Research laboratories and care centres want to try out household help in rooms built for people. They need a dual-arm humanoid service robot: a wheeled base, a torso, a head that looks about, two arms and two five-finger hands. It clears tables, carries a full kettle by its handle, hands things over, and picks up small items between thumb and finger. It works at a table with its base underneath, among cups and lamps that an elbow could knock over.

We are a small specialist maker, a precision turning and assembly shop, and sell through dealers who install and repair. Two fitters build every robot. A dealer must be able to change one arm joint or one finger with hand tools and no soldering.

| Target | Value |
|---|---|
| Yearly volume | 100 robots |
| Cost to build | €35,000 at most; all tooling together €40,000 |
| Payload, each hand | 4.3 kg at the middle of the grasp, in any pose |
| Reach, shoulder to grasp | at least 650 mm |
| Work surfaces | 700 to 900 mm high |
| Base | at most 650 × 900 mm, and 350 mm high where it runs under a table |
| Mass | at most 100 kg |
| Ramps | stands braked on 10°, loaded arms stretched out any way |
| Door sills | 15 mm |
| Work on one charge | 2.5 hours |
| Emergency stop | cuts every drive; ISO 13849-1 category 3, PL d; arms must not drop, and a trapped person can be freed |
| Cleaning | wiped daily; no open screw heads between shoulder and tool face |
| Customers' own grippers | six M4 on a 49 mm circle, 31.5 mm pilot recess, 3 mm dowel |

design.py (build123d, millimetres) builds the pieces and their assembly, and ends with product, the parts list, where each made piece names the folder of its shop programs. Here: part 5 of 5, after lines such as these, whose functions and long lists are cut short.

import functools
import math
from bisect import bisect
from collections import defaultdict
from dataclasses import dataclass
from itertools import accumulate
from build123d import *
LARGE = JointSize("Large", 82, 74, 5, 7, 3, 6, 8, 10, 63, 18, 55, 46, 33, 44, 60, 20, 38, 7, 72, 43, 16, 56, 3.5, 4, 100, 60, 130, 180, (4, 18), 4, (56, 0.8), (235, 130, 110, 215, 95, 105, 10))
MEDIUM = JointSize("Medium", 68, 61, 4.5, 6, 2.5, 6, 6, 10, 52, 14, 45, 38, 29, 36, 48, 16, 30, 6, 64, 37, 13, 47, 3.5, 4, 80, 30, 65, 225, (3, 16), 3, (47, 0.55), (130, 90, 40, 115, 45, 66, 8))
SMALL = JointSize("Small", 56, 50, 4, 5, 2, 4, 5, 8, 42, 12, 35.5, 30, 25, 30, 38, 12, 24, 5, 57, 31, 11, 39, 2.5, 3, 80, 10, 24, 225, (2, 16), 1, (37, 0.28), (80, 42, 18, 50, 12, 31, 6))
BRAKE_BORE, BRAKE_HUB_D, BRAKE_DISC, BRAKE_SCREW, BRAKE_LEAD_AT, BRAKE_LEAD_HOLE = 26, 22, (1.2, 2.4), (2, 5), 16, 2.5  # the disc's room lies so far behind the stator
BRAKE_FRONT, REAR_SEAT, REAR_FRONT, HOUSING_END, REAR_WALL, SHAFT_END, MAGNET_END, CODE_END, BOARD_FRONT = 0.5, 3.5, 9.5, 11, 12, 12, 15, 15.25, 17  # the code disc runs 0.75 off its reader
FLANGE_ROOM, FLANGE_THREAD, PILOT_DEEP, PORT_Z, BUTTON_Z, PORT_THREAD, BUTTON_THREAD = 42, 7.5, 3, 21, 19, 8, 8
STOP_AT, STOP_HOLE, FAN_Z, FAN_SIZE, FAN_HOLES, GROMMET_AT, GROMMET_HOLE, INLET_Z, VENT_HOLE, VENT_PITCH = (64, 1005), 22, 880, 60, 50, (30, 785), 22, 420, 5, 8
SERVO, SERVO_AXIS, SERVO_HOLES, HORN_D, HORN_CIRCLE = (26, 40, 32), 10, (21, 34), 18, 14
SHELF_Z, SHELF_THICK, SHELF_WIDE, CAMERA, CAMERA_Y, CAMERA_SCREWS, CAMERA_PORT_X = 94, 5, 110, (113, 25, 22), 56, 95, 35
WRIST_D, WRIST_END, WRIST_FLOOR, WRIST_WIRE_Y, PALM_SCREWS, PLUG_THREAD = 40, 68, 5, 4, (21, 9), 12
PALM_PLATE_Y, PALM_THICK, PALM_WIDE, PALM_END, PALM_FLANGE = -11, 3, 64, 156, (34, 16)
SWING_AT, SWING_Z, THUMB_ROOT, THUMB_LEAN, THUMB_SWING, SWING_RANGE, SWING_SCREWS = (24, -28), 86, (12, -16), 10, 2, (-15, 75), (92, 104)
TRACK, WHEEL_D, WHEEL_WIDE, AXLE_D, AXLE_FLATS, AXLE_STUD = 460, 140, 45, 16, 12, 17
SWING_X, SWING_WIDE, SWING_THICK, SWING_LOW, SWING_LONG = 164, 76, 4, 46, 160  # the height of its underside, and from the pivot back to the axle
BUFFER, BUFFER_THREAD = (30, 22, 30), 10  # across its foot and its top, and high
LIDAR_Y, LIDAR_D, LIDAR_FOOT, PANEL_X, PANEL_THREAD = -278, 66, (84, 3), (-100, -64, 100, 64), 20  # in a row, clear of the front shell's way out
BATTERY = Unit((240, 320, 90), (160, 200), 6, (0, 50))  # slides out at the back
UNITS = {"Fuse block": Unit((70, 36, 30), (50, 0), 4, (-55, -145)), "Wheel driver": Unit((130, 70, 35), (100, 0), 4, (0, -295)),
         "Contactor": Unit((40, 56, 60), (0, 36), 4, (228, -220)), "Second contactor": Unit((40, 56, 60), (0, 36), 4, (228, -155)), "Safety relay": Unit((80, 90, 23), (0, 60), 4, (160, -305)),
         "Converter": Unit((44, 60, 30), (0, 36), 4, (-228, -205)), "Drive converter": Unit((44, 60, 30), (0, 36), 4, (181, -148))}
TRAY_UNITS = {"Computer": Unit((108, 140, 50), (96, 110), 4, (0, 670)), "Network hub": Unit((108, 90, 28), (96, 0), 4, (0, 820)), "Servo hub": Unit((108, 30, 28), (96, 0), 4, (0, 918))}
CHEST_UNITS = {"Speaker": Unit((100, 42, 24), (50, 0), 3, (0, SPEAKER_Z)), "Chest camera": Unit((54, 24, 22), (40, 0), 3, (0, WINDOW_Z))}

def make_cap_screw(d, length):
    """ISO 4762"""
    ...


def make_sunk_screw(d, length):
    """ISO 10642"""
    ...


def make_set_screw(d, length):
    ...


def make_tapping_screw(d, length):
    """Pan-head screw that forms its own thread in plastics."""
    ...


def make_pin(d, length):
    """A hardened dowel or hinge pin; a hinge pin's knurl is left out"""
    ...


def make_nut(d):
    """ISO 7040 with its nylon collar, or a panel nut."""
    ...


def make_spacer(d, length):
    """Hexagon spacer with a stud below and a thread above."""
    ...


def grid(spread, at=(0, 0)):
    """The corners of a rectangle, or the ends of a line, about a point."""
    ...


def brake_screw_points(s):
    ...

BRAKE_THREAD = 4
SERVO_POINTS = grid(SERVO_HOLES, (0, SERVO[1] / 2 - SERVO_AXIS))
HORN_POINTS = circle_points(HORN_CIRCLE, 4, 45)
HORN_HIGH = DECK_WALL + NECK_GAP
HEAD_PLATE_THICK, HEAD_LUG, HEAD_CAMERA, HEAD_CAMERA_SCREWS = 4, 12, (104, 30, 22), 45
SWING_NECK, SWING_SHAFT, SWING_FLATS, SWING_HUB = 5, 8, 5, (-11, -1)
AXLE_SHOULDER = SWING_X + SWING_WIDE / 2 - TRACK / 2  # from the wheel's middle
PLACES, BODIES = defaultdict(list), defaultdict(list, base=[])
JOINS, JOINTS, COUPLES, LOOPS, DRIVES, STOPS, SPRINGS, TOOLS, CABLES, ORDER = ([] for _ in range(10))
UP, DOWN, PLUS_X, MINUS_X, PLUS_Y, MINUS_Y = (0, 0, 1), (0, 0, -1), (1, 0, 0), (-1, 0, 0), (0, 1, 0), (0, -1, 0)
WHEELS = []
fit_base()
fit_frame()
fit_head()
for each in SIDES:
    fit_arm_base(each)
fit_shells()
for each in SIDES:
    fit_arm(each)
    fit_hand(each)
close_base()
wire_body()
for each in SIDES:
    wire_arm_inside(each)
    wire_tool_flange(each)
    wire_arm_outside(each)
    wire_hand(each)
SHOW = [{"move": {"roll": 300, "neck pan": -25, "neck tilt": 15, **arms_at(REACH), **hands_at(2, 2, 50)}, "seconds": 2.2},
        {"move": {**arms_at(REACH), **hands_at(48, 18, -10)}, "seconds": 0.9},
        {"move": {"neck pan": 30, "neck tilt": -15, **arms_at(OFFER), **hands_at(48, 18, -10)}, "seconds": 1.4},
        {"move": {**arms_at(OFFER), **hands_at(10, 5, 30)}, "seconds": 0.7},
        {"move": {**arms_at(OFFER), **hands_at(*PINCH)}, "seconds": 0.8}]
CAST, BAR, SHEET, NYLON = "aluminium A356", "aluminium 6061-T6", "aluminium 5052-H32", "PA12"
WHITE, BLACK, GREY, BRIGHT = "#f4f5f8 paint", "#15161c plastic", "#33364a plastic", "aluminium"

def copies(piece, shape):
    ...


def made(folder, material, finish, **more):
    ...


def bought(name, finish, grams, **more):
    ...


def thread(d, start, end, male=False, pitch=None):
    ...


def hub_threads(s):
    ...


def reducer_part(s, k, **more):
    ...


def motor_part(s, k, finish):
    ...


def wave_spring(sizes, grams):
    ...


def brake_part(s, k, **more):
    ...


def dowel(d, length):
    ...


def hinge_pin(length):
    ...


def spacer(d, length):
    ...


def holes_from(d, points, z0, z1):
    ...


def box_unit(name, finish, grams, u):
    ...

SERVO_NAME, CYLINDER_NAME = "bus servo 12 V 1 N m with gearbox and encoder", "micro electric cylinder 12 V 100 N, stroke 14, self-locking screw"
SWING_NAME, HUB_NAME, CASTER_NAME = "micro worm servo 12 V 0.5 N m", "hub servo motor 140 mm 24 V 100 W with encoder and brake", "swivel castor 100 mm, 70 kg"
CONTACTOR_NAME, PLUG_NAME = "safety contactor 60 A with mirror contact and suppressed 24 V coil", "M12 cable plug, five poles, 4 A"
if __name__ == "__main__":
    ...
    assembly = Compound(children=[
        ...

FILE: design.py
        *copies("Cap screw M3x8", make_cap_screw(3, 8)),  # Cap screw M3x8
        *copies("Cap screw M4x10", make_cap_screw(4, 10)),  # Cap screw M4x10
        *copies("Cap screw M4x12", make_cap_screw(4, 12)),  # Cap screw M4x12
        *copies("Cap screw M4x16", make_cap_screw(4, 16)),  # Cap screw M4x16
        *copies("Cap screw M4x20", make_cap_screw(4, 20)),  # Cap screw M4x20
        *copies("Cap screw M4x25", make_cap_screw(4, 25)),  # Cap screw M4x25
        *copies("Cap screw M5x10", make_cap_screw(5, 10)),  # Cap screw M5x10
        *copies("Cap screw M5x8", make_cap_screw(5, 8)),  # Cap screw M5x8
        *copies("Cap screw M6x10", make_cap_screw(6, 10)),  # Cap screw M6x10
        *copies("Cap screw M6x12", make_cap_screw(6, 12)),  # Cap screw M6x12
        *copies("Cap screw M6x16", make_cap_screw(6, 16)),  # Cap screw M6x16
        *copies("Cap screw M6x20", make_cap_screw(6, 20)),  # Cap screw M6x20
        *copies("Cap screw M8x130", make_cap_screw(8, 130)),  # Cap screw M8x130
        *copies("Cap screw M8x20", make_cap_screw(8, 20)),  # Cap screw M8x20
        *copies("Cap screw M8x25", make_cap_screw(8, 25)),  # Cap screw M8x25
        *copies("Cap screw M8x100", make_cap_screw(8, 100)),  # Cap screw M8x100
        *copies("Lock nut M12", make_nut(12)),  # Lock nut M12
        *copies("Lock nut M8", make_nut(8)),  # Lock nut M8
        *copies("Pin 2x12", make_pin(2, 12)),  # Pin 2x12
        *copies("Pin 2x14", make_pin(2, 14)),  # Pin 2x14
        *copies("Pin 2x16", make_pin(2, 16)),  # Pin 2x16
        *copies("Pin 2x18", make_pin(2, 18)),  # Pin 2x18
        *copies("Pin 2x10", make_pin(2, 10)),  # Pin 2x10
        *copies("Pin 3x12", make_pin(3, 12)),  # Pin 3x12
        *copies("Pin 3x16", make_pin(3, 16)),  # Pin 3x16
        *copies("Pin 4x18", make_pin(4, 18)),  # Pin 4x18
        *copies("Pin 5x16", make_pin(5, 16)),  # Pin 5x16
        *copies("Spacer M3x10", make_spacer(3, 10)),  # Spacer M3x10
        *copies("Spacer M3x20", make_spacer(3, 20)),  # Spacer M3x20

        *copies("Spacer M5x25", make_spacer(5, 25)),  # Spacer M5x25
        *copies("Spacer M5x75", make_spacer(5, 75)),  # Spacer M5x75
        *copies("Set screw M3x3", make_set_screw(3, 3)),  # Set screw M3x3
        *copies("Sunk screw M2.5x6", make_sunk_screw(2.5, 6)),  # Sunk screw M2.5x6
        *copies("Sunk screw M2.5x8", make_sunk_screw(2.5, 8)),  # Sunk screw M2.5x8
        *copies("Sunk screw M2x5", make_sunk_screw(2, 5)),  # Sunk screw M2x5
        *copies("Sunk screw M3x8", make_sunk_screw(3, 8)),  # Sunk screw M3x8
        *copies("Sunk screw M8x20", make_sunk_screw(8, 20)),  # Sunk screw M8x20
        *copies("Tapping screw 2.2x13", make_tapping_screw(2.2, 13)),  # Tapping screw 2.2x13
        *copies("Tapping screw 2.2x6.5", make_tapping_screw(2.2, 6.5)),  # Tapping screw 2.2x6.5
        *copies("Tapping screw 2.9x13", make_tapping_screw(2.9, 13)),  # Tapping screw 2.9x13
        *copies("Tapping screw 2.9x9.5", make_tapping_screw(2.9, 9.5)),  # Tapping screw 2.9x9.5
    ])
    product = {
        "name": "Dual-arm humanoid service robot",
        "yearly": 100,
        "pieces": {
            "Arm base": made("arm_base", CAST, WHITE),
            "Shoulder link": made("shoulder_link", CAST, WHITE),
            "Elbow link": made("elbow_link", CAST, WHITE),
            "Wrist link": made("wrist_link", CAST, WHITE),
            "Upper arm": made("upper_arm", CAST, WHITE),
            "Forearm": made("forearm", CAST, WHITE),
            "Wrist tube": made("wrist_tube", CAST, WHITE),
            "Tool flange": made("tool_flange", BAR, BRIGHT),
            "Tool socket": bought("M8 six-pole panel socket", "nickel", 6, threads=[thread(PORT_THREAD, (0, 0, 0), (0, 0, -9), True, 1)]),
            "Teach button": bought("lit push button 24 V, M8", "stainless steel", 5, threads=[thread(BUTTON_THREAD, (0, 0, 0), (0, 0, -12), True, 1)]),
            "Flange board": made("flange_board", "FR4", "green plastic"),
            "Large motor housing": made("large_motor_housing", BAR, BRIGHT),
            "Large rear housing": made("large_rear_housing", BAR, "aluminium"),
            "Large rotor shaft": made("large_rotor_shaft", "aluminium 7075-T6", "aluminium"),
            "Large output shaft": made("large_output_shaft", BAR, "aluminium"),
            "Large brake": brake_part(LARGE, 5, threads=holes_from(BRAKE_SCREW[0], brake_screw_points(LARGE), -REAR_FRONT, BRAKE_THREAD - REAR_FRONT)),
            "Large brake hub": brake_part(LARGE, 6),
            "Large driver board": made("large_driver_board", "FR4", "green plastic"),
            "Large seam ring": made("large_seam_ring", "rubber NBR", "black rubber"),
            "Large ear cap": made("large_ear_cap", NYLON, BLACK),
            "Large reducer ring": reducer_part(LARGE, 0),
            "Large reducer hub": reducer_part(LARGE, 1, threads=hub_threads(LARGE)),
            "Large wave generator": reducer_part(LARGE, 2),
            "Large stator": motor_part(LARGE, 3, "copper"),
            "Large rotor": motor_part(LARGE, 4, "steel"),
            "Medium motor housing": made("medium_motor_housing", BAR, BRIGHT),
            "Medium rear housing": made("medium_rear_housing", BAR, "aluminium"),
            "Medium rotor shaft": made("medium_rotor_shaft", "aluminium 7075-T6", "aluminium"),
            "Medium output shaft": made("medium_output_shaft", BAR, "aluminium"),
            "Medium brake": brake_part(MEDIUM, 5, threads=holes_from(BRAKE_SCREW[0], brake_screw_points(MEDIUM), -REAR_FRONT, BRAKE_THREAD - REAR_FRONT)),
            "Medium brake hub": brake_part(MEDIUM, 6),
            "Medium driver board": made("medium_driver_board", "FR4", "green plastic"),
            "Medium seam ring": made("medium_seam_ring", "rubber NBR", "black rubber"),
            "Medium ear cap": made("medium_ear_cap", NYLON, BLACK),
            "Medium reducer ring": reducer_part(MEDIUM, 0),
            "Medium reducer hub": reducer_part(MEDIUM, 1, threads=hub_threads(MEDIUM)),
            "Medium wave generator": reducer_part(MEDIUM, 2),
            "Medium stator": motor_part(MEDIUM, 3, "copper"),
            "Medium rotor": motor_part(MEDIUM, 4, "steel"),
            "Small motor housing": made("small_motor_housing", BAR, BRIGHT),
            "Small rear housing": made("small_rear_housing", BAR, "aluminium"),
            "Small rotor shaft": made("small_rotor_shaft", "aluminium 7075-T6", "aluminium"),
            "Small output shaft": made("small_output_shaft", BAR, "aluminium"),
            "Small brake": brake_part(SMALL, 5, threads=holes_from(BRAKE_SCREW[0], brake_screw_points(SMALL), -REAR_FRONT, BRAKE_THREAD - REAR_FRONT)),
            "Small brake hub": brake_part(SMALL, 6),
            "Small driver board": made("small_driver_board", "FR4", "green plastic"),
            "Small seam ring": made("small_seam_ring", "rubber NBR", "black rubber"),
            "Small ear cap": made("small_ear_cap", NYLON, BLACK),
            "Small reducer ring": reducer_part(SMALL, 0),
            "Small reducer hub": reducer_part(SMALL, 1, threads=hub_threads(SMALL)),
            "Small wave generator": reducer_part(SMALL, 2),
            "Small stator": motor_part(SMALL, 3, "copper"),
            "Small rotor": motor_part(SMALL, 4, "steel"),
            "Retaining ring": bought("spiral retaining ring for a 17 mm shaft, 0.46 thick", "blackened steel", 0.3, material="spring steel", flexible=True),
            "Preload spring": wave_spring("20.5x22.8x0.2, free height 1.5, 15 N at 0.8", 0.1),
            "Thick lead sleeve": bought("silicone sleeve 3.5x4", "white rubber", 0.04, material="silicone"),
            "Thin lead sleeve": bought("silicone sleeve 2.5x3", "white rubber", 0.03, material="silicone"),
            "Key": bought("parallel key DIN 6885 A 2x2x8", "steel", 0.25),
            "Rotor bearing inner ring": bought("ball bearing 6703-2RS C3 17x23x4", "steel", 1.6),
            "Rotor bearing outer ring": bought("ball bearing 6703-2RS C3 17x23x4", "steel", 2.4),
            "Output bearing inner ring": bought("ball bearing 6700-2RS C3 10x15x4", "steel", 0.8),
            "Output bearing outer ring": bought("ball bearing 6700-2RS C3 10x15x4", "steel", 1.1),
            "Shaft seal": bought("PTFE shaft seal 17x22x2 with O-ring", "black plastic", 0.5, material="PTFE"),
            "Code disc": bought("reflective encoder code disc on a hub, 17x25", "stainless steel", 4),
            "Output magnet": bought("encoder magnet ring 10x18x3, NdFeB N42SH, magnetised across", "nickel", 3.4),
            "Board bush": bought("cable bush 10x1.6", "white plastic", 0.1, material="PA6"),
            "Chassis": made("chassis", "mild steel S235", "dark grey paint"),
            "Deck": made("deck", "mild steel S235", "dark grey paint"),
            "Pillar": made("pillar", "free-cutting steel 11SMnPb30", "zinc steel"),
            "Hanger": made("hanger", "mild steel S235", "zinc steel"),
            "Swing arm": made("swing_arm", "mild steel S235", "zinc steel"),
            "Wheel spring": made("wheel_spring", "spring steel", "zinc steel"),
            "Buffer": bought("conical rubber buffer 30x30 on a steel foot with an M6 thread", "black rubber", 32, threads=holes_from(6, [(0, 0)], 0, BUFFER_THREAD)),
            "Right skirt": made("right_skirt", "ABS", WHITE),
            "Left skirt": made("left_skirt", "ABS", WHITE),
            "Pivot sleeve": made("pivot_sleeve", "free-cutting steel 11SMnPb30", "zinc steel"),
            "Axle sleeve": made("axle_sleeve", "free-cutting steel 11SMnPb30", "zinc steel"),
            "Plate bush": bought("cable bush 12x8", "black rubber", 0.5, material="rubber"),
            "Deck bush": bought("cable bush 26x8", "black rubber", 1.1, material="rubber"),
            "Spine bush": bought("cable bush 20x5", "black rubber", 0.6, material="rubber"),
            "Wrist bush": bought("cable bush 12x8", "black rubber", 0.5, material="rubber"),
            "Palm bush": bought("cable bush 9x3", "black rubber", 0.2, material="rubber"),
            "Power board": made("power_board", "FR4", "green plastic"),
            "Hub stator": bought(HUB_NAME, "steel", 1700, threads=[thread(12, (0, 0, AXLE_SHOULDER - SWING_WIDE), (0, 0, AXLE_SHOULDER - SWING_WIDE - AXLE_STUD), True)]),
            "Hub wheel": bought(HUB_NAME, "black rubber", 1400),
            "Caster plate": bought(CASTER_NAME, "zinc steel", 105),
            "Caster fork": bought(CASTER_NAME, "zinc steel", 230),
            "Caster wheel": bought(CASTER_NAME, "grey plastic", 170),
            "Fuse block": box_unit("fuse block 32 V with fuses of 60 A, 15 A and 3 A", "black plastic", 70, UNITS["Fuse block"]),
            "Wheel driver": box_unit("dual hub motor driver 24 V 2 x 15 A, CAN", "black plastic", 400, UNITS["Wheel driver"]),
            "Contactor": box_unit(CONTACTOR_NAME, "black plastic", 220, UNITS["Contactor"]),
            "Second contactor": box_unit(CONTACTOR_NAME, "black plastic", 220, UNITS["Second contactor"]),
            "Safety relay": box_unit("safety relay 24 V 3 W, PL e: two channels with cross-fault detection, contactor feedback, monitored reset", "#e0b81c plastic", 180, UNITS["Safety relay"]),
            "Converter": box_unit("DC converter 24 V to 12 V 150 W", "aluminium", 140, UNITS["Converter"]),
            "Drive converter": box_unit("DC converter 24 V to 12 V 150 W", "aluminium", 140, UNITS["Drive converter"]),
            "Battery": box_unit("LiFePO4 battery 25.6 V 40 Ah with protection board and thermistor", "#23407a plastic", 9800, BATTERY),
            "Computer": box_unit("GPU computer 12 V 40 W", "black plastic", 950, TRAY_UNITS["Computer"]),
            "Network hub": box_unit("hub 12 V 6 W for Ethernet and USB, with fused 12 V outlets", "grey plastic", 280, TRAY_UNITS["Network hub"]),
            "Servo hub": box_unit("servo hub 12 V 12 A: three fused outlets, with isolated USB adapters for CAN and servo bus", "grey plastic", 90, TRAY_UNITS["Servo hub"]),
            "Speaker": box_unit("USB loudspeaker 5 V 3 W with amplifier and microphone", BLACK, 110, CHEST_UNITS["Speaker"]),
            "Chest camera": box_unit("USB stereo camera 5 V 2 W", BLACK, 45, CHEST_UNITS["Chest camera"]),
            "Lidar": bought("2D lidar 12 V 3 W", BLACK, 180),
            "Main switch": bought("latching main switch 24 V 60 A", "stainless steel", 55, threads=[thread(PANEL_THREAD, (0, 0, 0), (0, 0, -14), True, 1.5)]),
            "Brake release": bought("push button 24 V 3 A", "stainless steel", 40, threads=[thread(PANEL_THREAD, (0, 0, 0), (0, 0, -14), True, 1.5)]),
            "Charging socket": bought("charging socket 29 V 10 A", BLACK, 35, threads=[thread(PANEL_THREAD, (0, 0, 0), (0, 0, -14), True, 1.5)]),
            "Reset button": bought("push button 24 V 3 A", "stainless steel", 40, threads=[thread(PANEL_THREAD, (0, 0, 0), (0, 0, -14), True, 1.5)]),
            "Spine": made("spine", "aluminium 6063-T6", BRIGHT),
            "Shoulder block": made("shoulder_block", BAR, BRIGHT),
            "Tray": made("tray", SHEET, BRIGHT),
            "Chest bracket": made("chest_bracket", SHEET, BRIGHT),
            "Stop bracket": made("stop_bracket", SHEET, BRIGHT),
            "Arm controller": made("arm_controller", "FR4", "green plastic"),
            "Front shell": made("front_shell", "ABS", WHITE),
            "Back shell": made("back_shell", "ABS", WHITE),
            "Seam tab": made("seam_tab", NYLON, "white plastic"),
            "Chest window": made("chest_window", "acrylic", "#2c2c38 plastic"),
            "Shoulder bezel": made("shoulder_bezel", NYLON, WHITE),
            "Stop button": bought("emergency stop button 22 mm, latching, two break contacts, 24 V 3 A", "#c0281e plastic", 45, threads=[thread(STOP_HOLE, (0, 0, 0), (0, 0, -12), True, 1)]),
            "Stop button nut": bought("panel nut M22x1", BLACK, 2, threads=[thread(STOP_HOLE, (0, 0, 0), (0, 0, 5), False, 1)]),
            "Fan": bought("fan 60 mm 12 V 2 W", BLACK, 35, threads=holes_from(4, grid((FAN_HOLES, FAN_HOLES)), 0, 15)),
            "Grommet": bought("slit cable grommet 22 mm", "black rubber", 2.6, material="rubber"),
            "Neck collar": made("neck_collar", NYLON, WHITE),
            "Neck box": made("neck_box", NYLON, WHITE),
            "Head frame": made("head_frame", NYLON, WHITE),
            "Head front": made("head_front", NYLON, WHITE),
            "Head back": made("head_back", NYLON, WHITE),
            "Insert": {"bought": "INSERT M6x8"},
            "Servo case": bought(SERVO_NAME, BLACK, 58, threads=holes_from(2.5, SERVO_POINTS, 0, -SERVO[2])),
            "Servo horn": bought(SERVO_NAME, BRIGHT, 6, threads=holes_from(2, HORN_POINTS, HORN_HIGH, 0.5)),
            "Head camera": bought("USB depth camera 5 V 3 W", "#11142a plastic", 95, threads=holes_from(3, grid((HEAD_CAMERA_SCREWS, 0)), 0, -6)),
            "Wrist adapter": made("wrist_adapter", BAR, BRIGHT),
            "Hand wrist": made("hand_wrist", BAR, BRIGHT),
            "Camera bracket": made("camera_bracket", NYLON, GREY),
            "Wrist camera": bought("USB bar depth camera 5 V 3 W", "#e4e5ee paint", 95, threads=holes_from(4, grid((CAMERA_SCREWS, 0)), 0, 7)),
            "Hand socket": bought("M12 panel socket with lead, five poles, 4 A", "nickel", 9, threads=[thread(PLUG_THREAD, (0, 0, a), (0, 0, b), True, 1) for a, b in ((0, -7), (3, 10))]),
            "Hand plug": bought(PLUG_NAME, "nickel", 12, threads=[thread(PLUG_THREAD, (0, 0, 4), (0, 0, 10), False, 1)]),
            "Hand plug boot": bought(PLUG_NAME, "black plastic", 1.3),
            "Palm plate": made("palm_plate", SHEET, BRIGHT),
            "Hand back": made("hand_back", NYLON, WHITE),
            "Hand board": made("hand_board", "FR4", "green plastic"),
            "Right palm cover": made("right_palm_cover", NYLON, BLACK),
            "Left palm cover": made("left_palm_cover", NYLON, BLACK),
            "Finger block": made("finger_block", NYLON, BLACK),
            "Thumb carrier": made("thumb_carrier", NYLON, BLACK),
            "Finger first segment": made("finger_first_segment", NYLON, BLACK),
            "Finger second segment": made("finger_second_segment", NYLON, WHITE),
            "Finger link": made("finger_link", "stainless steel 304", "stainless steel"),
            "Thumb first segment": made("thumb_first_segment", NYLON, BLACK),
            "Thumb second segment": made("thumb_second_segment", NYLON, BLACK),
            "Thumb link": made("thumb_link", "stainless steel 304", "stainless steel"),
            "Finger cover": made("finger_cover", NYLON, WHITE),
            "Thumb cover": made("thumb_cover", NYLON, WHITE),
            "Thumb hood": made("thumb_hood", NYLON, BLACK),
            "Finger spring": made("finger_spring", "stainless steel 304", "stainless steel"),
            "Thumb spring": made("thumb_spring", "stainless steel 304", "stainless steel"),
            "Tip pad": made("tip_pad", "rubber NBR", "black rubber"),
            "Finger pad": made("finger_pad", "rubber NBR", "black rubber"),
            "Cylinder case": bought(CYLINDER_NAME, "blackened steel", 17),
            "Cylinder rod": bought(CYLINDER_NAME, "steel", 3),
            "Swing case": bought(SWING_NAME, BLACK, 20, threads=[thread(2, (0, PALM_PLATE_Y - SWING_AT[1], z - SWING_Z), (0, PALM_PLATE_Y - SWING_AT[1] - 5, z - SWING_Z)) for z in SWING_SCREWS]),
            "Swing shaft": bought(SWING_NAME, "steel", 3, threads=holes_from(2, [(0, 0)], SWING_HUB[0] + 2, -3)),
            "Button screw M4x10": {"bought": "ISO7380 M4x10"},
            "Button screw M4x12": {"bought": "ISO7380 M4x12"},
            "Button screw M5x10": {"bought": "ISO7380 M5x10"},
            "Button screw M6x10": {"bought": "ISO7380 M6x10"},
            "Cap screw M2.5x10": {"bought": "ISO4762 M2.5x10"},
            "Cap screw M2.5x12": {"bought": "ISO4762 M2.5x12"},
            "Cap screw M2.5x8": {"bought": "ISO4762 M2.5x8"},
            "Cap screw M2x10": {"bought": "ISO4762 M2x10"},
            "Cap screw M2x12": {"bought": "ISO4762 M2x12"},
            "Cap screw M2x16": {"bought": "ISO4762 M2x16"},
            "Cap screw M2x5": {"bought": "ISO4762 M2x5"},
            "Cap screw M2x6": {"bought": "ISO4762 M2x6"},
            "Cap screw M2x8": {"bought": "ISO4762 M2x8"},
            "Cap screw M3x10": {"bought": "ISO4762 M3x10"},
            "Cap screw M3x12": {"bought": "ISO4762 M3x12"},
            "Cap screw M3x6": {"bought": "ISO4762 M3x6"},
            "Cap screw M3x8": {"bought": "ISO4762 M3x8"},
            "Cap screw M4x10": {"bought": "ISO4762 M4x10"},
            "Cap screw M4x12": {"bought": "ISO4762 M4x12"},
            "Cap screw M4x16": {"bought": "ISO4762 M4x16"},
            "Cap screw M4x20": {"bought": "ISO4762 M4x20"},
            "Cap screw M4x25": {"bought": "ISO4762 M4x25"},
            "Cap screw M5x10": {"bought": "ISO4762 M5x10"},
            "Cap screw M5x8": {"bought": "ISO4762 M5x8"},
            "Cap screw M6x10": {"bought": "ISO4762 M6x10"},
            "Cap screw M6x12": {"bought": "ISO4762 M6x12"},
            "Cap screw M6x16": {"bought": "ISO4762 M6x16"},
            "Cap screw M6x20": {"bought": "ISO4762 M6x20"},
            "Cap screw M8x130": {"bought": "ISO4762 M8x130"},
            "Cap screw M8x20": {"bought": "ISO4762 M8x20"},
            "Cap screw M8x25": {"bought": "ISO4762 M8x25"},
            "Cap screw M8x100": {"bought": "ISO4762 M8x100"},
            "Lock nut M12": {"bought": "ISO7040 M12"},
            "Lock nut M8": {"bought": "ISO7040 M8"},
            "Pin 2x12": dowel(2, 12),
            "Pin 2x14": hinge_pin(14),
            "Pin 2x16": dowel(2, 16),
            "Pin 2x18": hinge_pin(18),
            "Pin 2x10": hinge_pin(10),
            "Pin 3x12": dowel(3, 12),
            "Pin 3x16": dowel(3, 16),
            "Pin 4x18": dowel(4, 18),
            "Pin 5x16": dowel(5, 16),
            "Spacer M3x10": spacer(3, 10),
            "Spacer M3x20": spacer(3, 20),
            "Spacer M5x25": spacer(5, 25),
            "Spacer M5x75": spacer(5, 75),
            "Set screw M3x3": {"bought": "ISO4026 M3x3"},
            "Sunk screw M2.5x6": {"bought": "ISO10642 M2.5x6"},
            "Sunk screw M2.5x8": {"bought": "ISO10642 M2.5x8"},
            "Sunk screw M2x5": {"bought": "ISO10642 M2x5"},
            "Sunk screw M3x8": {"bought": "ISO10642 M3x8"},
            "Sunk screw M8x20": {"bought": "ISO10642 M8x20"},
            "Tapping screw 2.2x13": {"bought": "TAPPING 2.2x13"},
            "Tapping screw 2.2x6.5": {"bought": "TAPPING 2.2x6.5"},
            "Tapping screw 2.9x13": {"bought": "TAPPING 2.9x13"},
            "Tapping screw 2.9x9.5": {"bought": "TAPPING 2.9x9.5"},
        },
        "bodies": BODIES,
        "joins": JOINS,
        "joints": JOINTS,
        "stops": STOPS,
        "loops": LOOPS,
        "couples": COUPLES,
        "springs": SPRINGS,
        "drives": DRIVES,
        "tools": TOOLS,
        "rolls": {"along": [0, -1, 0], "wheels": WHEELS},
        # Rails: 25.6 V from the 40 Ah battery to the fuse block: 60 A through the main switch to the power board's fuses, 15 A from the charging socket,
        #   3 A through the brake release to the wheel driver's brake input, so that the stopped robot can be pushed.
        #   Drives, 25.6 V through two contactors in series, which the safety relay holds: each arm 16 A (20 A fuse), the wheel driver 9 A (20 A fuse), the drive converter 5 A (7.5 A fuse).
        #   12 V 12.5 A from the drive converter to the servo hub, whose three fused outlets feed the two hands and the neck. So the stop button cuts all 30 drives.
        #   Ahead of the contactors: 24 V 0.4 A (1 A fuse) to the safety relay, 0.8 A (2 A fuse; 1.3 A while a brake lifts, one at a time) to each arm's logic and brakes,
        #   and 12 V 12.5 A from the converter (7.5 A fuse) to the hub,
        # Arms: 7 mm supply cable and 2 mm logic lead up the spine to each controller, then the bus from board to board, which ends at the flange board.
        #   Each driver board has its motor's three half bridges (60 V 35 A) with their shunts and amplifiers, its brake's switch and both encoders.
        #   Phase current, rated and peak: large joint 10.5 and 22.7 A, medium 6.5 and 14.2 A, small 2.2 and 5.2 A; the motors' leads are soldered in.
        #   The bus carries only what the joints' power asks, which the controller keeps within the fuses. Its plugs have 4, 3 and 1 contacts a pole, each with a core of its own,
        #   and bear 26, 19.5 and 6.5 A, behind the arm's 20 A fuse and the fuses on the medium (15 A) and the small boards (6.3 A).
        #   At a stop each driver, alive on the logic rail, shorts its motor and lets the brake close; if the logic fails too, the springs close it at once.
        #   With the stop pressed, the two teach buttons held together lift the brakes, under any load, and the arm can be moved by hand against its shorted motors.
        # Wheels: motor, brake and encoder in one 6 mm cable each to the wheel driver, which has CAN from the computer.
        # Hands: 12 V 2.5 A and CAN from the servo hub in one outside cable to the hand board, 1.5 mm leads on to the five cylinders and the thumb's servo.
        # Neck: 12 V 3 A and the servo bus from the servo hub to the pan servo, and on to the tilt servo.
        # Hub: the other outside cable to each wrist camera; cables to head and chest cameras, speaker, lidar, fan, controllers and the servo hub.
        # Stop button: each of its two contacts is a channel of the safety relay, in a 3 mm cable of its own. A short between them or a contact that sticks drops both contactors.
        #   A 4 mm cable to each contactor has its coil and its mirror contact. Power comes back only at the reset button, and only if both have opened (category 3, PL d).
        "cables": CABLES,
        "order": ORDER,
        "show": SHOW,
        "spec": {"grams": 92000, "volts": 25.6,
                 "loads": [{"on": tool["on"], "newtons": 50, "way": list(DOWN), "at": tool["at"]} for tool in TOOLS]},
    }
